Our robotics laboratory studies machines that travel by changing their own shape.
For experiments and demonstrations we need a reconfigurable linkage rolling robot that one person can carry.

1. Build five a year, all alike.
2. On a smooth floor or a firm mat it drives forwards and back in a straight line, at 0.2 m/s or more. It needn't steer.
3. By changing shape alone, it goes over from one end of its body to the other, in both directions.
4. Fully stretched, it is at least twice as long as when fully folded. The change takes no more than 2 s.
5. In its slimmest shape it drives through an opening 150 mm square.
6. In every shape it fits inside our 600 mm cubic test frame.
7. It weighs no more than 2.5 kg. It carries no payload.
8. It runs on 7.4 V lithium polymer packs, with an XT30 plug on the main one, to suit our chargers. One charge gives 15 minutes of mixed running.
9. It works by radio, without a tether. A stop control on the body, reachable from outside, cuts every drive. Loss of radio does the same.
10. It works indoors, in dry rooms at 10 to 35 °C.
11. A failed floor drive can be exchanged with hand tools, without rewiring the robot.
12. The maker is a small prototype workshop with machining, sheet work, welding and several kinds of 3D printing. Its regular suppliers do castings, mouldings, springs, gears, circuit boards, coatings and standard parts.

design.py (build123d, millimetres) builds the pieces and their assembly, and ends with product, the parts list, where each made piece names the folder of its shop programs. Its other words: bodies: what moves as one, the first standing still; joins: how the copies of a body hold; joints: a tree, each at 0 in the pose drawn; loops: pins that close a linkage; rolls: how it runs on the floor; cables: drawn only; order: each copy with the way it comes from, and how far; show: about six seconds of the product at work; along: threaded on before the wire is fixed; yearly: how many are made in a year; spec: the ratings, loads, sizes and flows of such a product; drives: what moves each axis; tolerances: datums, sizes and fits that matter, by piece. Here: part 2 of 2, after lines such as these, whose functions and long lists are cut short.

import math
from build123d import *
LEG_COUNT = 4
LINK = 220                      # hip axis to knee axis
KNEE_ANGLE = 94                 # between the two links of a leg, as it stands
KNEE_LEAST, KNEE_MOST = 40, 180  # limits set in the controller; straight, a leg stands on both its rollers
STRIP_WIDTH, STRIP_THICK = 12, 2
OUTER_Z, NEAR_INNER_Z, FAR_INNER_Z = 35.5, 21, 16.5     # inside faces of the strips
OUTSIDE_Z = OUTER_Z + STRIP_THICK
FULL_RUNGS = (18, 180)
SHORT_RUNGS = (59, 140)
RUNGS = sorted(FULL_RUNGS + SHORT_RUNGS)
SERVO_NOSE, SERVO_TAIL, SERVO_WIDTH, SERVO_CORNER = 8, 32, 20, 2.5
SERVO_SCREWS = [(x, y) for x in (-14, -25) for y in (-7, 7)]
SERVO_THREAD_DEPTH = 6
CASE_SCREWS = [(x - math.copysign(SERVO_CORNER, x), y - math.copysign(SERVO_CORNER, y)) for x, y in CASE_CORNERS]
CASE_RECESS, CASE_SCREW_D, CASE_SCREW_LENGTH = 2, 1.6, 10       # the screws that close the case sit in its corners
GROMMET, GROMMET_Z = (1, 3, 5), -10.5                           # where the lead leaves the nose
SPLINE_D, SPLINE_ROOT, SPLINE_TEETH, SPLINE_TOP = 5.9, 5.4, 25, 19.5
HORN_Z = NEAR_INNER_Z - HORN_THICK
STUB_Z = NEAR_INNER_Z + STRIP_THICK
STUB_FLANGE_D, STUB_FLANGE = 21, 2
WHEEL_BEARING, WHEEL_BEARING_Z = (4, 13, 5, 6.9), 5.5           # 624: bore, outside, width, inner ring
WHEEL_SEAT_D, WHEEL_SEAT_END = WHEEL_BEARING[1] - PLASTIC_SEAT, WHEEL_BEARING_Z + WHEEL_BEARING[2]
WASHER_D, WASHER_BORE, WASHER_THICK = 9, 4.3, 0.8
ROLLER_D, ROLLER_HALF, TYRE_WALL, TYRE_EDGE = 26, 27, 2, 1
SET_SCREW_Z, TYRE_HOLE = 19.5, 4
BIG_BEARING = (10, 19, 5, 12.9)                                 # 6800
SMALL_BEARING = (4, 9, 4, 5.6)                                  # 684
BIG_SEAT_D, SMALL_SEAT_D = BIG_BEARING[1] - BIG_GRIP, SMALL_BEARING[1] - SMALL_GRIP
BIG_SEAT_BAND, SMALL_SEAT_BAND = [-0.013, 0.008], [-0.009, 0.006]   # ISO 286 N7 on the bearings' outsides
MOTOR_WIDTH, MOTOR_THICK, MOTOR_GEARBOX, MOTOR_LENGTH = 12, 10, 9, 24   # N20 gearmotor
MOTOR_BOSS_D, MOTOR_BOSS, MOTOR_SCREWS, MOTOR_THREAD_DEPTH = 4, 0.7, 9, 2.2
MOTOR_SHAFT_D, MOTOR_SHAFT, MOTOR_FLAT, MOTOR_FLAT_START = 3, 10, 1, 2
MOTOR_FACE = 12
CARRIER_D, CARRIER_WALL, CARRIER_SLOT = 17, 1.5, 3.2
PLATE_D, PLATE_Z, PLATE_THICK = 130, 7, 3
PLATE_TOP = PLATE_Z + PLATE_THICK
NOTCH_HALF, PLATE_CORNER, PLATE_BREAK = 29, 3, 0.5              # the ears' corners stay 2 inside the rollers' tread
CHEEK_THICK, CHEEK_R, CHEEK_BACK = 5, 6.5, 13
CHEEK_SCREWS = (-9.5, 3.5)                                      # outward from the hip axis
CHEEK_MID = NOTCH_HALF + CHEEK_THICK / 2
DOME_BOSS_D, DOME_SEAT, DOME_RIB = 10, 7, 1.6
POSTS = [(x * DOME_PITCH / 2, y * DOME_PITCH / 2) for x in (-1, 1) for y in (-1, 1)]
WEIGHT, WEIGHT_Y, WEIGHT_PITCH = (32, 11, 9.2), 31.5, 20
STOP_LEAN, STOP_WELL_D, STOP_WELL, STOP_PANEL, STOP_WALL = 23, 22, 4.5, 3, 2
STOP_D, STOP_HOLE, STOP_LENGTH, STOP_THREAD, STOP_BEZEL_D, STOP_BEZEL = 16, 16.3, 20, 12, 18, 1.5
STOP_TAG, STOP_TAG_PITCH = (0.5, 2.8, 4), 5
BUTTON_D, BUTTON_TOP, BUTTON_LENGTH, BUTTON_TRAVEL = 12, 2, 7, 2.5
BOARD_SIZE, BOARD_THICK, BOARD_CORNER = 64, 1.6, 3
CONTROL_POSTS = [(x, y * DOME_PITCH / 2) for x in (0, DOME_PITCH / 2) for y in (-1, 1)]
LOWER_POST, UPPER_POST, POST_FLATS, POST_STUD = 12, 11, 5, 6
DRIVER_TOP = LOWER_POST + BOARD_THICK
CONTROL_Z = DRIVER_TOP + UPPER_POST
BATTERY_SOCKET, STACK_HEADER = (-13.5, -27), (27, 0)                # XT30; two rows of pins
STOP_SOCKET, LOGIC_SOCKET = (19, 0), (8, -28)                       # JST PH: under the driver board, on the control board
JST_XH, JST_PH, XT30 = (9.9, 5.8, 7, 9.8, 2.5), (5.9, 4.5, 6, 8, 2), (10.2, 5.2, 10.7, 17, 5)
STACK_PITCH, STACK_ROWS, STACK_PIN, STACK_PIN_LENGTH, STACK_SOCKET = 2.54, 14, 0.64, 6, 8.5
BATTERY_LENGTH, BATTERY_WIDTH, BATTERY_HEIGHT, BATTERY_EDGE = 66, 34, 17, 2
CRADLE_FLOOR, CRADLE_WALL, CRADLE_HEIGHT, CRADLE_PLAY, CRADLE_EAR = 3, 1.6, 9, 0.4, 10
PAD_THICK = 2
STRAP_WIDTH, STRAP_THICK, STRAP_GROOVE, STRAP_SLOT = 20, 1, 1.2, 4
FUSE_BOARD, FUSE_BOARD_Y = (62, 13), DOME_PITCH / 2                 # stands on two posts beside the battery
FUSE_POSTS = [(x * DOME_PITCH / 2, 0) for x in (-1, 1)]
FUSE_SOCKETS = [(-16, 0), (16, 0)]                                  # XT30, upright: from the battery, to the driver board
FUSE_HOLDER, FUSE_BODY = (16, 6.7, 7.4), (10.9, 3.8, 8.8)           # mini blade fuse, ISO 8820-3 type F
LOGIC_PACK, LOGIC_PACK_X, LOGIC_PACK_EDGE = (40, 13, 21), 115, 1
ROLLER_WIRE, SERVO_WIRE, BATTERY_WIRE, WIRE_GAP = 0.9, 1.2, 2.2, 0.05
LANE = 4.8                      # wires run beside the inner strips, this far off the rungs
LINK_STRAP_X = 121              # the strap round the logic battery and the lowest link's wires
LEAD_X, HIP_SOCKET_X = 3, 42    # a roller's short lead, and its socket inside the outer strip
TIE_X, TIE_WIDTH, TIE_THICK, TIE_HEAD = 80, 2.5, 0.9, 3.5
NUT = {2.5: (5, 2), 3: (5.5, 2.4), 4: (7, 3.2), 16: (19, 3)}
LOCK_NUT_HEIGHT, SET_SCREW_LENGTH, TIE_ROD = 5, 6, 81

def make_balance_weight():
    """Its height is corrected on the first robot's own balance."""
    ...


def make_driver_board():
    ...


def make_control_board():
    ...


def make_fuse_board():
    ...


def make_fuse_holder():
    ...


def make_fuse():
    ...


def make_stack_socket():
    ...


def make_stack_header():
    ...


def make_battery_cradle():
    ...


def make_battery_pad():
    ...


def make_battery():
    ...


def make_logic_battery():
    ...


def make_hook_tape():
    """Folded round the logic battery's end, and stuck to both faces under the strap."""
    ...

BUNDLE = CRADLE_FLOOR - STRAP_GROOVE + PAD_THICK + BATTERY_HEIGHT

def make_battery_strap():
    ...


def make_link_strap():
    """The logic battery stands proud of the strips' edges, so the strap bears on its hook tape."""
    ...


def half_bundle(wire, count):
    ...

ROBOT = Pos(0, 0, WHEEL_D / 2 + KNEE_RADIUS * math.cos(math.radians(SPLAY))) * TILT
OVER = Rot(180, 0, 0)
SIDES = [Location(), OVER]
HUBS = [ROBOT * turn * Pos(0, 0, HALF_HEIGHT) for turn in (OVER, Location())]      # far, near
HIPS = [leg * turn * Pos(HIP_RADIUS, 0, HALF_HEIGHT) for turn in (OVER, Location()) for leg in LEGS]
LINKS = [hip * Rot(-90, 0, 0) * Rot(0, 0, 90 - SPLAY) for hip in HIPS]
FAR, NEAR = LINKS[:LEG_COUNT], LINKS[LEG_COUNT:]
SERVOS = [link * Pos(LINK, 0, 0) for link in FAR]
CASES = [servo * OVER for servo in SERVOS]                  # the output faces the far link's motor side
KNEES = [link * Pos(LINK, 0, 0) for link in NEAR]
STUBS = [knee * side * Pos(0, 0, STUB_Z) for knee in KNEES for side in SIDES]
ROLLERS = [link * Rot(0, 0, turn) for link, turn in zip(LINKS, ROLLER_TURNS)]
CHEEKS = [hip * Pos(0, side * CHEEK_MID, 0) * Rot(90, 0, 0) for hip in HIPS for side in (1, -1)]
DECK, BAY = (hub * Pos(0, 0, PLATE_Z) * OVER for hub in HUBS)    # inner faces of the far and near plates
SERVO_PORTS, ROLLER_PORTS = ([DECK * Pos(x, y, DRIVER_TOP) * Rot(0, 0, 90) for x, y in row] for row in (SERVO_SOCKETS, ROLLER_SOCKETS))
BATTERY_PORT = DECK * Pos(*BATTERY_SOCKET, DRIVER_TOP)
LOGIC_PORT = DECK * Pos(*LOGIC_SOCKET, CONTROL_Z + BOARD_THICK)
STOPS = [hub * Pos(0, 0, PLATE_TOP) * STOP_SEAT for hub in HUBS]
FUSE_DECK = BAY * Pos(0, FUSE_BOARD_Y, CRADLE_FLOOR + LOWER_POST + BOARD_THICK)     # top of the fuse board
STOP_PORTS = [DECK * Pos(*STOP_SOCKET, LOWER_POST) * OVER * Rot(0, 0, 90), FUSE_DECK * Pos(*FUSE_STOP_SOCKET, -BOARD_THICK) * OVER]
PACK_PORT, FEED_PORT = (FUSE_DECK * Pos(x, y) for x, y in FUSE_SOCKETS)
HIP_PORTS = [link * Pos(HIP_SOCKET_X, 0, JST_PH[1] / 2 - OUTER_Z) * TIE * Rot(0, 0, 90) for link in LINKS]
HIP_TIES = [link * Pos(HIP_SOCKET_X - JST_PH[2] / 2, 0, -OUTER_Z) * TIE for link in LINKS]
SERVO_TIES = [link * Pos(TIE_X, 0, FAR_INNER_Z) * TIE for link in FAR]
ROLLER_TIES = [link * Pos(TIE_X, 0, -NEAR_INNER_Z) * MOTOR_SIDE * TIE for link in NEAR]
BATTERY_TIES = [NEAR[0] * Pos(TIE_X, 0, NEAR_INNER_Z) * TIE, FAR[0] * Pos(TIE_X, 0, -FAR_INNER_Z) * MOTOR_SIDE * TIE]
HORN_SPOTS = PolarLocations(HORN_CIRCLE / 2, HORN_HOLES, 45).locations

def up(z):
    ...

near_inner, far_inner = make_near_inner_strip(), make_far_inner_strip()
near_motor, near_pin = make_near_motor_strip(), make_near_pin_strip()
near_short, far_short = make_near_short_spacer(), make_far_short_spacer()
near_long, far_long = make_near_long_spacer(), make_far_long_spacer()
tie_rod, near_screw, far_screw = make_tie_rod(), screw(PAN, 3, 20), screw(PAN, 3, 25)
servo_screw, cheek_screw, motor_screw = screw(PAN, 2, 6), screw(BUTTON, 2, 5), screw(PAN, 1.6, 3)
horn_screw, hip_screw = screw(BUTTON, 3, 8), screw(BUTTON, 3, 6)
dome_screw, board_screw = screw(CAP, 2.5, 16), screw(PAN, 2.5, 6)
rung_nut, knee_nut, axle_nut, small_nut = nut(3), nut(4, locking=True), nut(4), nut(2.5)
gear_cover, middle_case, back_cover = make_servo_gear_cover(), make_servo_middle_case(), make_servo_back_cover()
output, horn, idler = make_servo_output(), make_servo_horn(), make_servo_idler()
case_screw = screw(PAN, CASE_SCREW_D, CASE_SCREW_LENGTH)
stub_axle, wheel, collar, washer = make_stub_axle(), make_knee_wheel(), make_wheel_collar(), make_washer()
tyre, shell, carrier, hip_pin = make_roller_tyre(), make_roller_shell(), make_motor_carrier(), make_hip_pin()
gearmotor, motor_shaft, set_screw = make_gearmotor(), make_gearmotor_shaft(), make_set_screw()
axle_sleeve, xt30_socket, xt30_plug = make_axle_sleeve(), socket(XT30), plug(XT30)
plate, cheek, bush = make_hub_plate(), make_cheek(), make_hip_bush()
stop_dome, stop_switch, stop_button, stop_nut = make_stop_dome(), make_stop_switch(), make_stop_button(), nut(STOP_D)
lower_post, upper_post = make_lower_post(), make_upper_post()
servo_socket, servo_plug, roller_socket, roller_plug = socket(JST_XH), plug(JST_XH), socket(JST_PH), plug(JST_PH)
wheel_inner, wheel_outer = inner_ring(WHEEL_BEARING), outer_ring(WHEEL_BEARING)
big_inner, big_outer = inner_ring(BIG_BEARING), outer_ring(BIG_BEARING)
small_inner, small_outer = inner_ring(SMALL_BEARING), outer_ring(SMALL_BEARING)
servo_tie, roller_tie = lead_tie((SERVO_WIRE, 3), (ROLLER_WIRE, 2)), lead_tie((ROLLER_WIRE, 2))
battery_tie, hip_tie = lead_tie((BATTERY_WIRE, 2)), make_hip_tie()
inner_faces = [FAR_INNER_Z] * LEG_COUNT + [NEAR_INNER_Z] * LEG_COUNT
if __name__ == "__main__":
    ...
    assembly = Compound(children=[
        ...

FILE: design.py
        *[link * side * up(NEAR_INNER_Z) * near_inner for link in NEAR for side in SIDES],  # Near inner strip
        *[link * up(-OUTSIDE_Z) * near_motor for link in NEAR],  # Near motor strip
        *[link * up(OUTER_Z) * near_pin for link in NEAR],  # Near pin strip
        *[link * side * Pos(x, 0, FAR_INNER_Z + STRIP_THICK) * far_short for link in FAR for side in SIDES for x in RUNGS],  # Far short spacer
        *[link * side * Pos(x, 0, STUB_Z) * near_short for link in NEAR for side in SIDES for x in RUNGS],  # Near short spacer
        *[link * Pos(x, 0, -FAR_INNER_Z) * far_long for link in FAR for x in FULL_RUNGS],  # Far long spacer
        *[link * Pos(x, 0, -NEAR_INNER_Z) * near_long for link in NEAR for x in FULL_RUNGS],  # Near long spacer
        *[link * Pos(x, 0, TIE_ROD / 2) * tie_rod for link in LINKS for x in FULL_RUNGS],  # Tie rod
        *[link * side * Pos(x, 0, OUTSIDE_Z) * rung_nut for link in LINKS for side in SIDES for x in FULL_RUNGS],  # Tie nut
        *[link * side * Pos(x, 0, OUTSIDE_Z) * far_screw for link in FAR for side in SIDES for x in SHORT_RUNGS],  # Far rung screw
        *[link * side * Pos(x, 0, OUTSIDE_Z) * near_screw for link in NEAR for side in SIDES for x in SHORT_RUNGS],  # Near rung screw
        *[link * side * Pos(x, 0, z) * OVER * rung_nut for link, z in zip(LINKS, inner_faces) for side in SIDES for x in SHORT_RUNGS],  # Rung nut
        *[case * gear_cover for case in CASES],  # Servo gear cover
        *[case * middle_case for case in CASES],  # Servo middle case
        *[case * back_cover for case in CASES],  # Servo back cover
        *[case * Pos(x, y, FAR_INNER_Z - CASE_RECESS) * case_screw for case in CASES for x, y in CASE_SCREWS],  # Servo case screw
        *[knee * output for knee in KNEES],  # Servo output
        *[knee * horn for knee in KNEES],  # Servo horn
        *[knee * OVER * idler for knee in KNEES],  # Servo idler
        *[knee * up(NEAR_INNER_Z) * hip_screw for knee in KNEES],  # Spline screw
        *[servo * side * Pos(x, y, FAR_INNER_Z + STRIP_THICK) * servo_screw for servo in SERVOS for side in SIDES for x, y in SERVO_SCREWS],  # Servo screw
        *[stub * stub_axle for stub in STUBS],  # Stub axle
        *[stub * spot * up(STUB_FLANGE) * horn_screw for stub in STUBS for spot in HORN_SPOTS],  # Horn screw
        *[stub * wheel for stub in STUBS],  # Knee wheel
        *[stub * up(WHEEL_BEARING_Z) * wheel_inner for stub in STUBS],  # Wheel bearing inner ring
        *[stub * up(WHEEL_BEARING_Z) * wheel_outer for stub in STUBS],  # Wheel bearing outer ring
        *[stub * up(WHEEL_SEAT_END) * collar for stub in STUBS],  # Wheel collar
        *[stub * up(OUTSIDE_Z - STUB_Z) * washer for stub in STUBS],  # Knee washer
        *[stub * up(OUTSIDE_Z - STUB_Z + WASHER_THICK) * knee_nut for stub in STUBS],  # Knee nut
        *[roller * tyre for roller in ROLLERS],  # Roller tyre
        *[roller * shell for roller in ROLLERS],  # Roller shell
        *[roller * Pos(MOTOR_FLAT + SET_SCREW_LENGTH, 0, SET_SCREW_Z) * Rot(0, 90, 0) * set_screw for roller in ROLLERS],  # Set screw
        *[roller * up(MOTOR_FACE) * motor_shaft for roller in ROLLERS],  # Gearmotor shaft
        *[link * up(MOTOR_FACE) * gearmotor for link in LINKS],  # Gearmotor
        *[link * carrier for link in LINKS],  # Motor carrier
        *[link * Pos(0, y * MOTOR_SCREWS / 2, MOTOR_FACE + CARRIER_WALL) * motor_screw for link in LINKS for y in (-1, 1)],  # Motor screw
        *[link * up(-ROLLER_HALF) * big_inner for link in LINKS],  # Carrier bearing inner ring
        *[link * up(-ROLLER_HALF) * big_outer for link in LINKS],  # Carrier bearing outer ring
        *[link * up(ROLLER_HALF - SMALL_BEARING[2]) * small_inner for link in LINKS],  # Pin bearing inner ring
        *[link * up(ROLLER_HALF - SMALL_BEARING[2]) * small_outer for link in LINKS],  # Pin bearing outer ring
        *[link * axle_sleeve for link in LINKS],  # Axle sleeve
        *[link * hip_pin for link in LINKS],  # Hip pin
        *[link * up(OUTSIDE_Z) * hip_screw for link in LINKS],  # Hip screw
        *[link * OVER * up(OUTSIDE_Z) * axle_nut for link in LINKS],  # Axle nut
        *[hub * up(PLATE_Z) * plate for hub in HUBS],  # Hub plate
        *[place * cheek for place in CHEEKS],  # Cheek
        *[link * side * up(NOTCH_HALF + CHEEK_THICK) * bush for link in LINKS for side in SIDES],  # Hip bush
        *[hip * Pos(x, side * CHEEK_MID, PLATE_TOP) * cheek_screw for hip in HIPS for side in (1, -1) for x in CHEEK_SCREWS],  # Cheek screw
        *[hub * up(PLATE_TOP) * stop_dome for hub in HUBS],  # Stop dome
        *[stop * stop_switch for stop in STOPS],  # Stop switch
        *[stop * stop_button for stop in STOPS],  # Stop button
        *[stop * up(-STOP_PANEL) * OVER * stop_nut for stop in STOPS],  # Stop nut
        HUBS[0] * Pos(0, WEIGHT_Y, PLATE_TOP) * make_balance_weight(),  # Balance weight-1
        *[DECK * Pos(side * WEIGHT_PITCH / 2, -WEIGHT_Y) * board_screw for side in (-1, 1)],  # Weight screw
        *[hub * Pos(x, y, PLATE_TOP + DOME_SEAT) * dome_screw for hub in HUBS for x, y in POSTS],  # Dome screw
        *[DECK * Pos(x, y) * lower_post for x, y in POSTS],  # Lower post
        DECK * up(LOWER_POST) * make_driver_board(),  # Driver board-1
        *[port * servo_socket for port in SERVO_PORTS],  # Servo socket
        *[port * servo_plug for port in SERVO_PORTS],  # Servo plug
        *[port * roller_socket for port in ROLLER_PORTS],  # Roller socket
        *[port * roller_plug for port in ROLLER_PORTS],  # Roller plug
        *[port * roller_socket for port in HIP_PORTS],  # Hip socket
        *[port * roller_plug for port in HIP_PORTS],  # Hip plug
        *[port * xt30_socket for port in (BATTERY_PORT, PACK_PORT, FEED_PORT)],  # Battery socket
        *[port * xt30_plug for port in (BATTERY_PORT, PACK_PORT, FEED_PORT)],  # Battery plug
        *[port * roller_socket for port in STOP_PORTS],  # Stop socket
        *[port * roller_plug for port in STOP_PORTS],  # Stop plug
        LOGIC_PORT * roller_socket,  # Logic socket-1
        LOGIC_PORT * roller_plug,  # Logic plug-1
        DECK * Pos(*STACK_HEADER, DRIVER_TOP) * make_stack_socket(),  # Stack socket-1
        DECK * Pos(*STACK_HEADER, DRIVER_TOP + STACK_SOCKET) * make_stack_header(),  # Stack header-1
        *[DECK * Pos(x, y, DRIVER_TOP) * upper_post for x, y in CONTROL_POSTS],  # Upper post
        *[DECK * Pos(x, y, LOWER_POST) * OVER * small_nut for x, y in CONTROL_POSTS[:2]],  # Post nut
        DECK * up(CONTROL_Z) * make_control_board(),  # Control board-1
        *[DECK * Pos(x, y, DRIVER_TOP) * board_screw for x, y in POSTS[:2]],  # Board screw
        *[DECK * Pos(x, y, CONTROL_Z + BOARD_THICK) * board_screw for x, y in CONTROL_POSTS],  # Board screw
        BAY * make_battery_cradle(),  # Battery cradle-1
        *[BAY * Pos(x, y, CRADLE_FLOOR) * small_nut for x, y in POSTS[::2]],  # Cradle nut
        *[BAY * Pos(x, y, CRADLE_FLOOR) * lower_post for x, y in POSTS[1::2]],  # Lower post
        FUSE_DECK * up(-BOARD_THICK) * make_fuse_board(),  # Fuse board-1
        *[FUSE_DECK * Pos(x, y) * board_screw for x, y in FUSE_POSTS],  # Board screw
        FUSE_DECK * make_fuse_holder(),  # Fuse holder-1
        FUSE_DECK * up(FUSE_HOLDER[2]) * make_fuse(),  # Fuse-1
        BAY * up(CRADLE_FLOOR) * make_battery_pad(),  # Battery pad-1
        BAY * up(CRADLE_FLOOR + PAD_THICK) * make_battery(),  # Battery-1
        BAY * up(STRAP_GROOVE + BUNDLE / 2) * Rot(0, 90, 0) * make_battery_strap(),  # Battery strap-1
        FAR[0] * Pos(LOGIC_PACK_X, 0, 0) * make_logic_battery(),  # Logic battery-1
        FAR[0] * Pos(LOGIC_PACK_X, 0, 0) * make_hook_tape(),  # Hook tape-1
        FAR[0] * Pos(LINK_STRAP_X, 0, 0) * Rot(0, 90, 0) * make_link_strap(),  # Link strap-1
        *[place * servo_tie for place in SERVO_TIES],  # Servo lead tie
        *[place * roller_tie for place in ROLLER_TIES],  # Roller lead tie
        *[place * battery_tie for place in BATTERY_TIES],  # Battery lead tie
        *[place * hip_tie for place in HIP_TIES],  # Hip tie
    ])


# ======== The product

def copies(piece, index=0, each=1):
    """The names of the index-th set of `each` copies of a piece."""
    return [f"{piece}-{index * each + n + 1}" for n in range(each)]


def sets(index, **counts):
    return [name for piece, each in counts.items() for name in copies(piece.replace("_", " "), index, each)]


def spot(frame, x=0, y=0, z=0):
    return [round(v, 3) for v in (frame * Pos(x, y, z)).position]


def way(frame, x=0, y=0, z=0):
    return [round(v, 6) for v in ((frame * Pos(x, y, z)).position - frame.position).normalized()]


LEG_NUMBERS = range(LEG_COUNT)
HUB_NAMES = ["far hub", "near hub"]
LINK_NAMES = [f"{end} link {k + 1}" for end in ("far", "near") for k in LEG_NUMBERS]
ROLLER_NAMES = [name.replace("link", "roller") for name in LINK_NAMES]
WHEEL_NAMES = [f"wheel {k + 1}{side}" for k in LEG_NUMBERS for side in "ab"]

bodies = {}
for i, name in enumerate(LINK_NAMES):
    bodies[name] = sets(i, Tie_rod=2, Tie_nut=4, Rung_nut=4, Gearmotor=1, Motor_carrier=1, Motor_screw=2, Hip_pin=1,
                        Hip_screw=1, Axle_nut=1, Carrier_bearing_inner_ring=1, Pin_bearing_inner_ring=1,
                        Axle_sleeve=1, Hip_socket=1, Hip_plug=1, Hip_tie=1)
for k in LEG_NUMBERS:
    bodies[LINK_NAMES[k]] += sets(k, Far_inner_strip=2, Far_motor_strip=1, Far_pin_strip=1, Far_short_spacer=8, Far_long_spacer=2,
                                  Far_rung_screw=4, Servo_gear_cover=1, Servo_middle_case=1, Servo_back_cover=1, Servo_screw=8,
                                  Servo_case_screw=4, Servo_lead_tie=1)
    bodies[LINK_NAMES[LEG_COUNT + k]] += sets(
        k, Near_inner_strip=2, Near_motor_strip=1, Near_pin_strip=1, Near_short_spacer=8, Near_long_spacer=2, Near_rung_screw=4,
        Servo_output=1, Servo_horn=1, Servo_idler=1, Spline_screw=1, Stub_axle=2, Horn_screw=8, Wheel_bearing_inner_ring=2,
        Wheel_collar=2, Knee_washer=2, Knee_nut=2, Roller_lead_tie=1)
for h, name in enumerate(HUB_NAMES):
    bodies[name] = sets(h, Hub_plate=1, Cheek=8, Hip_bush=8, Cheek_screw=16, Dome_screw=4)
bodies["far link 1"] += ["Link strap-1", "Logic battery-1", "Hook tape-1", "Battery lead tie-2"]
bodies["near link 1"] += ["Battery lead tie-1"]
bodies["far hub"] += sets(0, Lower_post=4, Upper_post=4, Post_nut=2, Board_screw=6, Driver_board=1, Control_board=1)
bodies["far hub"] += sets(0, Logic_socket=1, Logic_plug=1, Balance_weight=1, Weight_screw=2)
for h, name in enumerate(HUB_NAMES):
    bodies[name] += sets(h, Stop_dome=1, Stop_switch=1, Stop_nut=1, Stop_socket=1, Stop_plug=1)
    bodies[f"{name} stop button"] = copies("Stop button", h)
SOCKETS = sets(0, Servo_socket=4, Roller_socket=8, Battery_socket=1)
FUSE_PARTS = ["Battery socket-2", "Battery socket-3", "Fuse holder-1"]
PLUGS, HIP_PLUGS, PACK_PLUGS = [name.replace("socket", "plug") for name in SOCKETS], sets(0, Hip_plug=8), ["Battery plug-2", "Battery plug-3"]
bodies["far hub"] += [*SOCKETS, *PLUGS, "Stack socket-1", "Stack header-1"]
bodies["near hub"] += sets(0, Battery_cradle=1, Cradle_nut=2, Battery_pad=1, Battery=1, Battery_strap=1, Fuse_board=1, Fuse=1)
bodies["near hub"] += [*FUSE_PARTS, *PACK_PLUGS, *copies("Lower post", 2, 2), *copies("Board screw", 3, 2)]
for i, name in enumerate(ROLLER_NAMES):
    bodies[name] = sets(i, Roller_tyre=1, Roller_shell=1, Set_screw=1, Gearmotor_shaft=1, Carrier_bearing_outer_ring=1, Pin_bearing_outer_ring=1)
for j, name in enumerate(WHEEL_NAMES):
    bodies[name] = sets(j, Knee_wheel=1, Wheel_bearing_outer_ring=1)


def hinge(name, on, moves, frame, sense=1, **more):
    return {"name": name, "type": "hinge", "on": on, "moves": moves, "at": spot(frame), "axis": way(frame, z=sense), **more}


# Every hip and knee counts up as the legs straighten. A hip turns half as far as its knee.
KNEE_RANGE = [KNEE_LEAST - KNEE_ANGLE, KNEE_MOST - KNEE_ANGLE]
HIP_RANGE = [angle / 2 for angle in KNEE_RANGE]
joints = [
    hinge("knee 1", "far link 1", "near link 1", KNEES[0], range=KNEE_RANGE),
    hinge("far hip 1", "far link 1", "far hub", FAR[0], -1, range=HIP_RANGE),
    hinge("near hip 1", "near link 1", "near hub", NEAR[0], -1, range=HIP_RANGE),
    *[hinge(f"far hip {k + 1}", "far hub", LINK_NAMES[k], FAR[k], range=HIP_RANGE) for k in LEG_NUMBERS[1:]],
    *[hinge(f"knee {k + 1}", LINK_NAMES[k], LINK_NAMES[LEG_COUNT + k], KNEES[k], range=KNEE_RANGE) for k in LEG_NUMBERS[1:]],
    *[hinge(name, on, name, link) for name, on, link in zip(ROLLER_NAMES, LINK_NAMES, LINKS)],
    *[hinge(name, LINK_NAMES[LEG_COUNT + j // 2], name, STUBS[j] * up(WHEEL_BEARING_Z + WHEEL_BEARING[2] / 2), (1, -1)[j % 2])
      for j, name in enumerate(WHEEL_NAMES)],
    *[{"name": f"{name} stop", "type": "slide", "on": name, "moves": f"{name} stop button", "at": spot(stop), "axis": way(stop, z=-1),
       "range": [0, BUTTON_TRAVEL], "holds_by": copies("Stop switch", h) + copies("Stop button", h)}
      for h, (name, stop) in enumerate(zip(HUB_NAMES, STOPS))],
]
# The other three near hips close the loops. Each is a hinge in two flanged plain bushes, like the rest;
loops = [{"between": [LINK_NAMES[LEG_COUNT + k], "near hub"], "at": spot(NEAR[k], z=z), "axis": way(NEAR[k], z=1), **kind}
         for k in LEG_NUMBERS[1:] for z, kind in ((-CHEEK_MID, {}), (CHEEK_MID, {"type": "ball"}))]

TIED = [["Link strap-1", "Far inner strip-1"], ["Link strap-1", "Far inner strip-2"], ["Link strap-1", "Hook tape-1"],
        ["Battery lead tie-1", "Near inner strip-1"], ["Battery lead tie-2", "Far inner strip-2"],
        *[pair for k in LEG_NUMBERS for pair in ([f"Servo lead tie-{k + 1}", f"Far inner strip-{2 * k + 1}"],
                                                 [f"Roller lead tie-{k + 1}", f"Near inner strip-{2 * k + 2}"],
                                                 [f"Hip tie-{k + 1}", f"Far motor strip-{k + 1}"],
                                                 [f"Hip tie-{LEG_COUNT + k + 1}", f"Near motor strip-{k + 1}"])],
        *[[f"Hip tie-{i + 1}", f"Hip socket-{i + 1}"] for i in range(len(LINKS))]]
# The knee nuts lock themselves. All other threads in metal are set with medium threadlocker. The rungs are tightened to
# 0.25 N m, which the spacers bear for good, and the axle nuts to 0.8 N m, which is 1 kN, or 60 MPa under a sleeve's end;
joins = [
    *[[f"{first}-{i + 1}", f"{second}-{i + 1}", "press"] for i in range(len(LINKS)) for first, second in (
        ("Roller tyre", "Roller shell"), ("Carrier bearing outer ring", "Roller shell"), ("Pin bearing outer ring", "Roller shell"))],
    *[[f"Knee wheel-{j + 1}", f"Wheel bearing outer ring-{j + 1}", "stake"] for j in range(len(STUBS))],
    *[[f"Hip bush-{n + 1}", f"Cheek-{n + 1}", "press"] for n in range(len(CHEEKS))],
    *[[name, "Driver board-1", "solder"] for name in (*SOCKETS, "Stack socket-1", "Stop socket-1")],
    *[[name, "Control board-1", "solder"] for name in ("Stack header-1", "Logic socket-1")],
    *[[name, "Fuse board-1", "solder"] for name in (*FUSE_PARTS, "Stop socket-2")],
    *[[name, name.replace("plug", "socket"), "press"] for name in (*PLUGS, *HIP_PLUGS, *PACK_PLUGS, "Stop plug-1", "Stop plug-2", "Logic plug-1")],
    ["Stack header-1", "Stack socket-1", "press"], ["Fuse-1", "Fuse holder-1", "press"],
    ["Battery strap-1", "Battery-1", "tie"], ["Battery strap-1", "Battery cradle-1", "tie"],
    ["Hook tape-1", "Logic battery-1", "glue"],     # by its acrylic backing
    *[[*pair, "tie"] for pair in TIED],
]


def put(names, frame=None, travel=0, **direction):
    step = {"put": [names] if isinstance(names, str) else names}
    return step if frame is None else {**step, "from": way(frame, **direction), "travel": travel}


def group(name, *steps):
    return {"group": name, "steps": list(steps)}


def bearing(name, index):
    return copies(f"{name} bearing inner ring", index) + copies(f"{name} bearing outer ring", index)


def put_round(names, frame, *moves):
    """Several straight moves, from its place outward; each is (x, y, z) in the frame."""
    return {**put(names), "path": [[Vector(move).length * v for v in way(frame, *move)] for move in moves]}


def cheek_group(m, side):
    return group(f"cheek {m}", put(f"Cheek-{m}"), put(f"Hip bush-{m}", side, 10, z=1))


def roller_steps(i):
    """A drum motor with its motor-side cheek. The motor's plug passes through the large bearing before that goes on its seat.
    The shaft's flat is sighted through the set screw's hole."""
    link, n = LINKS[i], i + 1
    return group(ROLLER_NAMES[i],
                 put(f"Motor carrier-{n}"),
                 put_round([f"Gearmotor-{n}", f"Gearmotor shaft-{n}"], link, (0, 0, -1), (20, 0, 0)),
                 put(copies("Motor screw", i, 2), link, 15, z=1),
                 put(f"Roller shell-{n}", link, 55, z=1),
                 put(bearing("Carrier", i), link, 25, z=-1),
                 put(f"Axle sleeve-{n}", link, 20, z=-1),
                 put(f"Set screw-{n}", ROLLERS[i], 15, x=1),
                 put(f"Roller tyre-{n}", link, 60, z=1),
                 put(bearing("Pin", i), link, 10, z=1),
                 cheek_group(2 * n, link * OVER), put(f"@cheek {2 * n}", link, 20, z=-1))


def dome_steps(h):
    """A dome goes on with its stop button already in it."""
    hub, stop, n = HUBS[h], STOPS[h], h + 1
    return [group(f"dome {n}", put(f"Stop dome-{n}"), put([f"Stop switch-{n}", f"Stop button-{n}"], stop, 35, z=1),
                  put(f"Stop nut-{n}", stop, 30, z=-1)),
            put(f"@dome {n}", hub, 20, z=1), put(copies("Dome screw", h, 4), hub, 35, z=1)]


def hub_steps(h):
    """Each roller is carried in by its motor-side cheek, and the hip pin goes in through the cheek that is already on."""
    hub, steps = HUBS[h], [put(f"Hub plate-{h + 1}")]
    for i in range(h * LEG_COUNT, (h + 1) * LEG_COUNT):
        steps += [cheek_group(2 * i + 1, LINKS[i]), put(f"@cheek {2 * i + 1}", hub, 20, z=-1), put(copies("Cheek screw", 2 * i, 2), hub, 10, z=1),
                  roller_steps(i), put(f"@{ROLLER_NAMES[i]}", hub, 35, z=-1), put(f"Hip pin-{i + 1}", LINKS[i], 15, z=1),
                  put(copies("Cheek screw", 2 * i + 1, 2), hub, 10, z=1)]
    if h == 0:
        steps += [put("Balance weight-1", hub, 20, z=1), put(copies("Weight screw", 0, 2), hub, 15, z=-1),
                  *dome_steps(h),
                  put(copies("Lower post", 0, 4), DECK, 25, z=1),
                  group("driver", put("Driver board-1"), put([*SOCKETS, "Stack socket-1"], DECK, 10, z=1),
                        put("Stop socket-1", DECK, 10, z=-1),
                        put(copies("Upper post", 0, 2), DECK, 10, z=1),
                        put(copies("Post nut", 0, 2), DECK, 10, z=-1),
                        put("Stop plug-1", DECK, 10, z=-1)),
                  put("@driver", DECK, 25, z=1),
                  put(copies("Upper post", 1, 2) + copies("Board screw", 0, 2), DECK, 20, z=1),
                  group("control", put("Control board-1"), put("Stack header-1", DECK, 10, z=-1), put("Logic socket-1", DECK, 10, z=1)),
                  put("@control", DECK, 20, z=1),
                  put(copies("Board screw", 0, 6)[2:], DECK, 10, z=1)]
    else:
        steps += [*dome_steps(h),
                  group("battery", put("Battery cradle-1"), put("Battery pad-1", BAY, 10, z=1), put("Battery-1", BAY, 10, z=1),
                        {"put": ["Battery strap-1"], "in_place": "wound"}),
                  put("@battery", BAY, 25, z=1),
                  put(copies("Cradle nut", 0, 2) + copies("Lower post", 2, 2), BAY, 25, z=1),
                  group("fuse", put("Fuse board-1"), put(FUSE_PARTS, BAY, 10, z=1), put("Fuse-1", BAY, 10, z=1),
                        put("Stop socket-2", BAY, 10, z=-1), put("Stop plug-2", BAY, 10, z=-1)),
                  put("@fuse", BAY, 25, z=1),
                  put(copies("Board screw", 3, 2), BAY, 20, z=1)]
    return group(HUB_NAMES[h], *steps)


def rung_steps(end, k, sense):
    """The two tie rods of a link, each screwed through its long spacer, go into the inner strip that is already on."""
    i, steps = k + LEG_COUNT * (end == "Near"), []
    for rod, long in zip(copies("Tie rod", i, 2), copies(f"{end} long spacer", k, 2)):
        steps += [group(f"rung on {rod}", put(long), put(rod, LINKS[i], 65, z=-1)), put(f"@rung on {rod}", LINKS[i], 30, z=sense)]
    return steps


def outer_strip_steps(end, k, s):
    """An outer strip goes on the pin side (s = 0) or the motor side (s = 1). Each spacer is first slid on its rod or screw."""
    i = k + LEG_COUNT * (end == "Near")
    side, short, strip = LINKS[i] * SIDES[s], copies(f"{end} short spacer", 2 * k + s, 4), f"{end} {('pin', 'motor')[s]} strip-{k + 1}"
    return [put([short[0], short[3]], side, 25, z=1),
            group(f"side on {strip}", put(strip), put(copies(f"{end} rung screw", 2 * k + s, 2), side, 30, z=1), put(short[1:3], side, 25, z=-1)),
            put(f"@side on {strip}", side, 45, z=1),
            put(copies("Tie nut", 2 * i + s, 2), side, 30, z=1),
            put_round(copies("Rung nut", 2 * i + s, 2), side, (0, 0, -9), (0, 15, 0))]


def leg_steps(k):
    """Servo, inner strips on their rods, wheels and pin-side strips."""
    n = k + 1
    steps = [put(sets(k, Servo_gear_cover=1, Servo_middle_case=1, Servo_back_cover=1, Servo_case_screw=4, Servo_output=1))]
    for j, side in enumerate(SIDES, 2 * k):
        steps += rung_steps("Far", k, -1) if j % 2 else []
        steps += [put(f"Far inner strip-{j + 1}", SERVOS[k] * side, 30, z=1), put(copies("Servo screw", j, 4), SERVOS[k] * side, 15, z=1)]
    steps += [put(f"Servo horn-{n}", KNEES[k], 10, z=1), put(f"Spline screw-{n}", KNEES[k], 10, z=1), put(f"Servo idler-{n}", KNEES[k], 10, z=-1)]
    for j in (2 * k, 2 * k + 1):
        stub = STUBS[j]
        steps += rung_steps("Near", k, -1) if j % 2 else []
        steps += [put(f"Near inner strip-{j + 1}", stub, 25, z=1), put(f"Stub axle-{j + 1}", stub, 10, z=1),
                  put(copies("Horn screw", j, 4), stub, 30, z=1),
                  group(WHEEL_NAMES[j], put(f"Knee wheel-{j + 1}"), put(bearing("Wheel", j), stub, 10, z=1)),
                  put(f"@{WHEEL_NAMES[j]}", stub, 25, z=1), put(f"Wheel collar-{j + 1}", stub, 15, z=1)]
    return group(f"leg {n}", *steps, *outer_strip_steps("Far", k, 0), *outer_strip_steps("Near", k, 0))


def closing_steps(i):
    """The motor-side strip closes a link on its hip, and the roller is plugged in."""
    end, k, link, n = ("Far", "Near")[i // LEG_COUNT], i % LEG_COUNT, LINKS[i], i + 1
    return [put(f"Hip screw-{n}", link, 30, z=1), *outer_strip_steps(end, k, 1), put(f"Axle nut-{n}", link, 30, z=-1),
            group(f"hip lead {n}", put(f"Hip socket-{n}"), put(f"Hip plug-{n}", link, 10, x=-1)), put(f"@hip lead {n}", link, 15, y=1),
            {"put": [f"Hip tie-{n}"], "in_place": "tied"}]


order = [hub_steps(0), put("@far hub")]
for k in LEG_NUMBERS:
    order += [leg_steps(k), put(f"@leg {k + 1}", FAR[k], 120, x=1), *closing_steps(k)]
order += [hub_steps(1), put("@near hub", ROBOT, 60, z=1)]
for k in LEG_NUMBERS:
    order += closing_steps(LEG_COUNT + k)
for j, stub in enumerate(STUBS):
    order += [put(f"Knee washer-{j + 1}", stub, 15, z=1), put(f"Knee nut-{j + 1}", stub, 15, z=1)]
order += [put_round([*PLUGS, "Logic plug-1"], DECK, (0, 0, 140), (-184, 184, 0)),
          group("logic pack", put("Logic battery-1"), put("Hook tape-1", FAR[0], 30, x=1)), put("@logic pack", FAR[0], 30, y=-1),
          {"put": sorted({tie for tie, _ in TIED if not tie.startswith("Hip")}), "in_place": "tied"},
          put_round(PACK_PLUGS, BAY, (0, 0, 140), (-184, 184, 0))]

# Supply rails
#   Battery   7.4 V, 15 A: the protected pack plugs into the fuse board beside it; behind the 15 A fuse a
#             high-side switch, which conducts only while the near stop button is out, feeds an 18 AWG pair that runs along
#             leg 1 to the driver board's XT30 socket
#   Drives    7.4 V, 15 A: behind a current shunt and a high-side switch; surge suppressor. That switch conducts only while
#             the far stop button is out and the controller holds its run line, which drops on reset, loss of radio, a low
#             battery, a bridge's fault, or a current that shows a stalled drive for a second
#   Logic     3.3 V, 0.5 A: the logic battery plugs into the control board, red to pin 1; 1 A fuse, diode, and a step-down converter
#             that the main switch turns on. With it off the run line is open, so all is off
# Loads and inputs
#   Knee servos 1 to 4    3 A each at stall; driver and potentiometer inside; 24 AWG three-core lead along each far link to a JST XH socket
#   Far rollers 1 to 4    half a DRV8848 each, which limits the current to 0.5 A and draws 0.35 A for it; a short lead to the socket
#                         on its link, and a 28 AWG pair from there to a JST PH socket
#   Near rollers 1 to 4   the same, with the pair running along both links of its leg
#   Stop buttons          the closed contact of each is in its own high-side switch's gate line; 28 AWG pair to a JST PH socket,
#                         under the driver board for the far one and under the fuse board for the near one
#   Radio, inertial sensor and battery gauge are on the control board. There are no brakes and no fans.
#   The controller moves the knees only while a key is held down on the radio control.
ARCH, ARCH_RISE = 48, 0.45      # wires arch over a hub's plate, the higher the further they go, which gives a hip its slack
LOOP_REACH, LOOP_HEIGHT = 18, 43    # the battery lead's slack for the near hip loops from its socket toward the hub's middle
X, Y, Z = Vector(1, 0, 0), Vector(0, 1, 0), Vector(0, 0, 1)


def wires(d, colours, *route):
    """Wires side by side. A station of the route is (body, frame, place, heading, the way they lie side by side, in diameters)."""
    def station(side, body, frame, place, heading, across):
        ahead = Vector(heading).normalized()
        sideways = Vector(across) - ahead * ahead.dot(Vector(across))
        return [body, spot(frame, *(Vector(place) + sideways.normalized() * Vector(across).length * side * (d + WIRE_GAP))), way(frame, *heading)]
    return [{"d": d, "finish": f"{colour} plastic", "through": [station(n - (len(colours) - 1) / 2, *each) for each in route]}
            for n, colour in enumerate(colours)]


def poles(connector, d):
    return X * connector[4] / (d + WIRE_GAP)


def roller_lead(i):
    """From the motor's terminals along the carrier's groove, out through the sleeve's notch, and over the first rung to its plug."""
    on, gap, bend = (LINK_NAMES[i], LINKS[i]), -(ROLLER_HALF + NOTCH_HALF) / 2, 3.5 * ROLLER_WIRE
    return [(*on, (LEAD_X, 0, MOTOR_FACE - MOTOR_LENGTH), -Z, Y), (*on, (LEAD_X, 0, gap + bend), -Z, Y), (*on, (LEAD_X + bend, 0, gap), X, Y),
            (*on, (RUNGS[0], LANE + 0.5, gap - 2.5), (1, 0, -0.25), Y), (LINK_NAMES[i], HIP_PORTS[i], (0, 0, JST_PH[3]), -Z, poles(JST_PH, ROLLER_WIRE))]


def from_hip_socket(i):
    return LINK_NAMES[i], HIP_PORTS[i], (0, 0, 0), -Z, poles(JST_PH, ROLLER_WIRE)


def round_servo(k):
    """From the grommet round the nose, and back along the side of the case that faces into the robot."""
    on, side, z = (LINK_NAMES[k], SERVOS[k]), (SERVO_WIDTH + SERVO_WIRE) / 2 + 0.2, -GROMMET_Z
    return [(*on, (SERVO_NOSE + GROMMET[0], 0, z), (0.3, 1, 0), Z), (*on, (SERVO_NOSE + GROMMET[0], side - 4, z), (-0.1, 1, 0), Z),
            (*on, (SERVO_NOSE - 3.5, side, z), -X, Z), (*on, (-SERVO_TAIL, side, z), -X, Z)]


def along_near_link(k, z):
    on = LINK_NAMES[LEG_COUNT + k], NEAR[k]
    return [(*on, (x, LANE, z), X, Z) for x in (TIE_X, *RUNGS[2:])]


def round_knee(k, side, lift):
    """A slack bow across the servo's case, inside the knee, where the floor can't reach it."""
    on, height, reach = (LINK_NAMES[k], SERVOS[k]), SERVO_WIDTH / 2 + lift, side * (FAR_INNER_Z - 3)
    return [(*on, (SERVO_NOSE - 2, height + 8, 0), (0, -0.4, -side), (side, 0, -0.2)),
            (*on, (-SERVO_NOSE, height, -reach), -X, -Z), (*on, (-SERVO_TAIL, height, reach / 4), (-1, 0, side), -Z)]


def along_far_link(k, z, across=-Z, start=LINK):
    on = LINK_NAMES[k], FAR[k]
    return [*[(*on, (x, LANE, z), -X, across) for x in (RUNGS[2], RUNGS[1]) if x < start],
            (*on, (RUNGS[0] + 10, LANE + 10, z), (-0.1, 1, 0), across)]


def over_hip(k, z, port, connector, d):
    """An arch over the roller, with slack for the hip, and down into a plug."""
    link_end, port_top = (FAR[k] * Pos(RUNGS[0], 0, z)).position, port.position
    crest = (DECK.inverse() * Pos((link_end + port_top) / 2)).position
    heading = (DECK.inverse() * Pos(port_top)).position - crest
    flat = Vector(heading.X, heading.Y).normalized()
    return [("far hub", DECK, (crest.X, crest.Y, ARCH + ARCH_RISE * math.hypot(heading.X, heading.Y)), flat, flat.cross(Z)),
            ("far hub", port, (0, 0, connector[3]), -Z, poles(connector, d))]


cables = []
servo_lane = FAR_INNER_Z - half_bundle(SERVO_WIRE, 3)
roller_lane = servo_lane - half_bundle(SERVO_WIRE, 3) - half_bundle(ROLLER_WIRE, 2)
battery_lane = half_bundle(BATTERY_WIRE, 2) - FAR_INNER_Z
feed_lane = NEAR_INNER_Z - half_bundle(BATTERY_WIRE, 2)
for i in range(len(LINKS)):
    cables += wires(ROLLER_WIRE, ("black", "red"), *roller_lead(i))
for k in LEG_NUMBERS:
    far, near = (LINK_NAMES[k], FAR[k]), (LINK_NAMES[LEG_COUNT + k], NEAR[k])
    cables += wires(SERVO_WIRE, ("black", "red", "white"), *round_servo(k), *along_far_link(k, servo_lane, Z),
                    *over_hip(k, servo_lane, SERVO_PORTS[k], JST_XH, SERVO_WIRE))
    cables += wires(ROLLER_WIRE, ("yellow", "green"), from_hip_socket(k), (*far, (HIP_SOCKET_X + 7, 8, -NOTCH_HALF), (0, 1, 0.4), -X),
                    *over_hip(k, -FAR_INNER_Z, ROLLER_PORTS[k], JST_PH, ROLLER_WIRE))
    cables += wires(ROLLER_WIRE, ("red", "orange"), from_hip_socket(LEG_COUNT + k), (*near, (RUNGS[1], 8, -STUB_Z), (1, 0, 0.5), Z),
                    *along_near_link(k, half_bundle(ROLLER_WIRE, 2) - NEAR_INNER_Z), *round_knee(k, 1, 2.2), *along_far_link(k, roller_lane),
                    *over_hip(k, roller_lane, ROLLER_PORTS[LEG_COUNT + k], JST_PH, ROLLER_WIRE))
battery_top, lead_x = CRADLE_FLOOR + PAD_THICK + BATTERY_HEIGHT, FUSE_SOCKETS[0][0]
cables += wires(BATTERY_WIRE, ("black", "red"),
                ("near hub", BAY, (lead_x - 10, -8, battery_top), Z, X),
                ("near hub", BAY, (lead_x - 4, FUSE_BOARD_Y / 2, ARCH), (0.3, 1, 0), X),
                ("near hub", PACK_PORT, (0, 0, XT30[3]), -Z, poles(XT30, BATTERY_WIRE)))
cables += wires(BATTERY_WIRE, ("black", "red"),
                ("near hub", FEED_PORT, (0, 0, XT30[3]), Z, poles(XT30, BATTERY_WIRE)),
                ("near hub", FEED_PORT, (0, -LOOP_REACH, LOOP_HEIGHT), (0.3, 0, 1), X),
                ("near hub", FEED_PORT, (4, 7 - LOOP_REACH, LOOP_HEIGHT + 10), (0.3, 1, 0.5), X),
                ("near link 1", NEAR[0], (RUNGS[1], LANE + 7, feed_lane), (0.6, -1, 0), Z),
                *along_near_link(0, feed_lane), *round_knee(0, -1, 4.5), *along_far_link(0, battery_lane),
                *over_hip(0, battery_lane, BATTERY_PORT, XT30, BATTERY_WIRE))

cables += wires(ROLLER_WIRE, ("red", "black"), ("far link 1", FAR[0], (LOGIC_PACK_X - LOGIC_PACK[0] / 2, LANE, 0), -X, -Z),
                *along_far_link(0, 0, start=LOGIC_PACK_X), *over_hip(0, 0, LOGIC_PORT, JST_PH, ROLLER_WIRE))
cables += wires(ROLLER_WIRE, ("black", "black"),
                ("far hub", STOPS[0], (0, 0, -STOP_LENGTH - STOP_TAG[2]), -Z, X * STOP_TAG_PITCH / (ROLLER_WIRE + WIRE_GAP)),
                ("far hub", DECK, (1, 6, 5), (0.3, -1, 0), X), ("far hub", DECK, (STOP_SOCKET[0] - 6, STOP_SOCKET[1], -2), X, Y),
                ("far hub", STOP_PORTS[0], (0, 0, JST_PH[3]), -Z, -poles(JST_PH, ROLLER_WIRE)))
# The near button's leads leave its tags sideways, over the battery strap, and pass under the hub plate's edge
cables += wires(ROLLER_WIRE, ("black", "black"),
                ("near hub", STOPS[1], (0, -STOP_TAG[1] / 2, -STOP_LENGTH - STOP_TAG[2] / 2), -Y,
                 X * STOP_TAG_PITCH / (ROLLER_WIRE + WIRE_GAP)),
                ("near hub", BAY, (0, FUSE_BOARD_Y, 2.6), (0, 1, 0.5), X * 3),
                ("near hub", STOP_PORTS[1], (0, 0, JST_PH[3]), -Z, poles(JST_PH, ROLLER_WIRE)))


def made(name, material, finish, **more):
    return {name: {"folder": name.lower().replace(" ", "_"), "material": material, "finish": finish, **more}}


def thread(d, pitch, start, end, male=False):
    return {"male": male, "d": d, "pitch": pitch, "from": list(start), "to": list(end)}


def case_threads(side):
    return [thread(2, 0.4, (x, y, side * FAR_INNER_Z), (x, y, side * (FAR_INNER_Z - SERVO_THREAD_DEPTH))) for x, y in SERVO_SCREWS]


FRAME = "aluminium 7075-T6"
# From straight legs the lowest knee starts the lift alone: 2.1 kg x 110 mm is 2.3 N m, a little over half of the servo's stall torque.
# Servos of this class differ in depth and hole pattern: FAR_INNER_Z, NEAR_INNER_Z and SERVO_SCREWS follow the one that is bought
SERVO = "dual-shaft robot servo 7.4 V 3.9 N m, 3 A at stall, 220 deg/s, metal gears 450:1, ball bearings, 270 deg potentiometer"
GEARMOTOR = "N20 gear motor, 6 V winding for 3 to 9 V, metal spur gears 150:1; on 7.4 V 190 rpm, 0.15 N m and 0.8 A at stall"
STOP_SWITCH = "latching push-button switch 16 mm, flat red head, closed when out, 24 V 2 A"
DISC_THREADS = [thread(3, 0.5, spot(hole, z=NEAR_INNER_Z), spot(hole, z=HORN_Z)) for hole in HORN_SPOTS]
BLACK, WHITE, TEAL = "#1b1d22 plastic", "#f2f0ea plastic", "#1499a8"

pieces = {
    **{name: entry for end in ("Far", "Near") for kind in ("inner", "motor", "pin")
       for name, entry in made(f"{end} {kind} strip", FRAME, "#1b1d22 anodised aluminium").items()},
    **{name: entry for end in ("Far", "Near") for kind in ("short", "long")
       for name, entry in made(f"{end} {kind} spacer", "acetal (POM)", WHITE).items()},
    **made("Hub plate", FRAME, "#8b9398 anodised aluminium"),
    **made("Cheek", "aluminium 6061-T6", "#1b1d22 anodised aluminium"),
    **made("Hip bush", "phosphor bronze", "bronze"),
    **made("Stop dome", "PA12", "#f7f3e8 plastic"),
    **made("Balance weight", "stainless steel 303", "stainless steel"),
    **made("Roller tyre", "TPU", f"{TEAL} plastic"),
    **made("Roller shell", "aluminium 6061-T6", f"{TEAL} anodised aluminium"),
    **made("Motor carrier", "aluminium 7075-T6", "aluminium"),
    **made("Hip pin", "stainless steel 303", "stainless steel"),
    **made("Stub axle", "stainless steel 303", "stainless steel"),
    **made("Knee wheel", "acetal (POM)", "#2479ad plastic", set=True),
    **made("Axle sleeve", "stainless steel 303", "stainless steel"),
    **made("Wheel collar", "brass C360", "brass"),
    **made("Driver board", "FR4", WHITE),
    **made("Control board", "FR4", WHITE),
    **made("Fuse board", "FR4", WHITE),
    **made("Battery cradle", "PA12", WHITE),
    **made("Battery pad", "foam", "black foam"),
    "Servo gear cover": {"bought": SERVO, "material": "PA6-GF30", "finish": "#222226 plastic", "grams": 22, "threads": case_threads(1)},
    "Servo middle case": {"bought": SERVO, "material": "aluminium", "finish": "#c22f6c anodised aluminium", "grams": 28},
    "Servo back cover": {"bought": SERVO, "material": "PA6-GF30", "finish": "#222226 plastic", "grams": 10, "threads": case_threads(-1)},
    "Servo case screw": {"bought": SERVO, "material": "steel", "finish": "zinc steel", "grams": 0.2},
    "Servo output": {"bought": SERVO, "material": "steel", "finish": "brass", "grams": 2,
                     "threads": [thread(3, 0.5, (0, 0, SPLINE_TOP), (0, 0, SPLINE_TOP - SERVO_THREAD_DEPTH))]},
    "Servo horn": {"bought": "servo disc horn 25T, 4 x M3 on 14", "material": "aluminium", "finish": "aluminium", "grams": 2.5, "threads": DISC_THREADS},
    "Servo idler": {"bought": "servo idler disc, 4 x M3 on 14", "material": "aluminium", "finish": "aluminium", "grams": 2.5, "threads": DISC_THREADS},
    "Gearmotor": {"bought": GEARMOTOR, "material": "steel", "finish": "zinc steel", "grams": 9,
                  "threads": [thread(1.6, 0.35, (0, y * MOTOR_SCREWS / 2, 0), (0, y * MOTOR_SCREWS / 2, -MOTOR_THREAD_DEPTH)) for y in (-1, 1)]},
    "Gearmotor shaft": {"bought": GEARMOTOR, "material": "steel", "finish": "steel", "grams": 1},
    "Battery": {"bought": "lithium polymer battery 2S 7.4 V 1500 mAh 20C with protection and balancing board and thermistor, XT30 lead",
                "material": "plastic", "finish": "#2b4f9e plastic", "grams": 85},
    "Logic battery": {"bought": "lithium polymer battery 2S 7.4 V 250 mAh with protection and balancing board and thermistor, JST PH lead, plus on pin 1",
                      "material": "plastic", "finish": "#2b4f9e plastic", "grams": 18},
    "Fuse": {"bought": "mini blade fuse 15 A 32 V", "material": "PA6", "finish": "#3f7fd0 plastic", "grams": 0.6},
    "Fuse holder": {"bought": "mini blade fuse holder 20 A, Keystone 3568", "material": "PA6", "finish": BLACK, "grams": 1.4},
    "Stop switch": {"bought": STOP_SWITCH, "material": "brass", "finish": "chrome", "grams": 12,
                    "threads": [thread(STOP_D, 1, (0, 0, 0), (0, 0, -STOP_THREAD), male=True)]},
    "Stop button": {"bought": STOP_SWITCH, "material": "aluminium", "finish": "#c0281e anodised aluminium", "grams": 2},
    "Stop nut": {"bought": "panel nut M16 x 1", "material": "brass", "finish": "chrome", "grams": 2.8,
                 "threads": [thread(STOP_D, 1, (0, 0, 0), (0, 0, NUT[STOP_D][1]))]},
    "Cheek screw": {"bought": "button head socket screw M2 x 5", "material": "steel", "finish": "zinc steel", "grams": 0.2,
                    "threads": [thread(2, 0.4, (0, 0, 0), (0, 0, -5), male=True)]},
    "Battery strap": {"bought": "hook-and-loop strap 20 x 200", "material": "fabric", "finish": "black fabric", "grams": 2},
    "Link strap": {"bought": "hook-and-loop strap 20 x 150", "material": "fabric", "finish": "black fabric", "grams": 2},
    "Hook tape": {"bought": "self-adhesive hook tape 20 x 63", "material": "fabric", "finish": "black fabric", "grams": 0.5},
    **{f"{use} tie": {"bought": "cable tie 2.5 x 100", "material": "PA6", "finish": BLACK, "grams": 0.2, "flexible": True}
       for use in ("Servo lead", "Roller lead", "Battery lead", "Hip")},
    **{f"{use} {half}": {"bought": f"{kind} {half}", "material": "PA6", "finish": finish, "grams": grams}
       for use, kind, finish, grams in (("Servo", "JST XH 3-pin 3 A", WHITE, 0.3), ("Roller", "JST PH 2-pin 2 A", WHITE, 0.12),
                                        ("Hip", "JST PH 2-pin 2 A in-line", BLACK, 0.12), ("Stop", "JST PH 2-pin 2 A", WHITE, 0.12),
                                        ("Logic", "JST PH 2-pin 2 A", WHITE, 0.12), ("Battery", "XT30 15 A", "#d9b43c plastic", 0.8))
       for half in ("socket", "plug")},
    "Stack socket": {"bought": "socket strip 2 x 14, 2.54 pitch", "material": "PA6", "finish": BLACK, "grams": 1.8},
    "Stack header": {"bought": "pin header 2 x 14, 2.54 pitch", "material": "PA6", "finish": BLACK, "grams": 1.2},
    "Lower post": {"bought": "hexagon spacer M2.5 x 12, female-female", "material": "brass", "finish": "brass", "grams": 1.7,
                   "threads": [thread(2.5, 0.45, (0, 0, 0), (0, 0, LOWER_POST))]},
    "Upper post": {"bought": "hexagon spacer M2.5 x 11, male-female", "material": "brass", "finish": "brass", "grams": 1.9,
                   "threads": [thread(2.5, 0.45, (0, 0, UPPER_POST), (0, 0, UPPER_POST - POST_STUD)),
                               thread(2.5, 0.45, (0, 0, 0), (0, 0, -POST_STUD), male=True)]},
    **{f"{name} bearing {ring} ring": {"bought": f"BEARING {size}"}
       for name, size in (("Wheel", 624), ("Carrier", 6800), ("Pin", 684)) for ring in ("inner", "outer")},
    **{name: {"bought": size, "finish": "zinc steel"} for name, size in {
        "Tie rod": f"ROD M3x{TIE_ROD}", "Far rung screw": "ISO7045 M3x25", "Near rung screw": "ISO7045 M3x20",
        "Tie nut": "ISO4032 M3", "Rung nut": "ISO4032 M3", "Servo screw": "ISO7045 M2x6", "Spline screw": "ISO7380 M3x6",
        "Horn screw": "ISO7380 M3x8", "Knee nut": "ISO10511 M4", "Set screw": "ISO4026 M3x6", "Motor screw": "ISO7045 M1.6x3",
        "Hip screw": "ISO7380 M3x6", "Axle nut": "ISO4032 M4", "Dome screw": "ISO4762 M2.5x16",
        "Board screw": "ISO7045 M2.5x6", "Weight screw": "ISO7045 M2.5x6", "Post nut": "ISO4032 M2.5", "Cradle nut": "ISO4032 M2.5"}.items()},
    "Knee washer": {"bought": "ISO7089 M4", "finish": "brass"},
}


def knees(angle):
    return {f"knee {k + 1}": angle for k in LEG_NUMBERS}


def rollers(angle):
    """The two hubs face opposite ways, so their rollers count in opposite senses when they push together."""
    return {name: angle if i < LEG_COUNT else -angle for i, name in enumerate(ROLLER_NAMES)}


product = {
    "name": "Multi-mode octahedral rolling robot",
    "yearly": 5,
    "pieces": pieces,
    "bodies": bodies,
    "joins": joins,
    "joints": joints,
    "loops": loops,
    "drives": [
        *[{"joint": f"knee {k + 1}", "by": [f"Servo gear cover-{k + 1}", f"Servo output-{k + 1}"], "rated": 1.3, "peak": 3.9, "speed": 220}
          for k in LEG_NUMBERS],
        # A roller's peak is what its motor gives at the bridge's limit of 0.5 A
        *[{"joint": name, "by": [f"Gearmotor-{i + 1}", f"Gearmotor shaft-{i + 1}"], "rated": 0.04, "peak": 0.09, "speed": 1140}
          for i, name in enumerate(ROLLER_NAMES)],
    ],
    # It drives in a straight line on the link that it lies on, with the knees between 80 and 180 deg; folded further it rocks on its dome.
    # To go over to the other link of that leg, the knees halt at 176 deg and the body swings across. The linkage has one freedom, so it doesn't steer, and gets to
    # another leg only by a chance fall or by hand. Only the link that it lies on is listed
    "rolls": {"along": [0, -1, 0], "driven_by": "far roller 1",
              "wheels": [["far roller 1", "Roller tyre-1"], ["wheel 1a", "Knee wheel-1"], ["wheel 1b", "Knee wheel-2"]]},
    # The roller's outer rings turn with its shell, so their seats are bored to 19 N7 and 9 N7, and both bearings have C3 play
    "tolerances": {"Roller shell": {"features": [
        {"at": [0, 0, BIG_BEARING[2] / 2 - ROLLER_HALF], "d": BIG_SEAT_D, "size": BIG_SEAT_BAND},
        {"at": [0, 0, ROLLER_HALF - SMALL_BEARING[2] / 2], "d": SMALL_SEAT_D, "size": SMALL_SEAT_BAND}]}},
    "order": order,
    "cables": cables,
    "show": [{"move": knees(-12), "seconds": 0.6},
             {"move": knees(60), "seconds": 1.4},
             {"move": rollers(1080), "seconds": 1.6},
             {"move": knees(0), "seconds": 1.2},
             {"move": rollers(0), "seconds": 1.6}],
    "spec": {"grams": 2100, "volts": 7.4, "size": [430, None, None]},
}
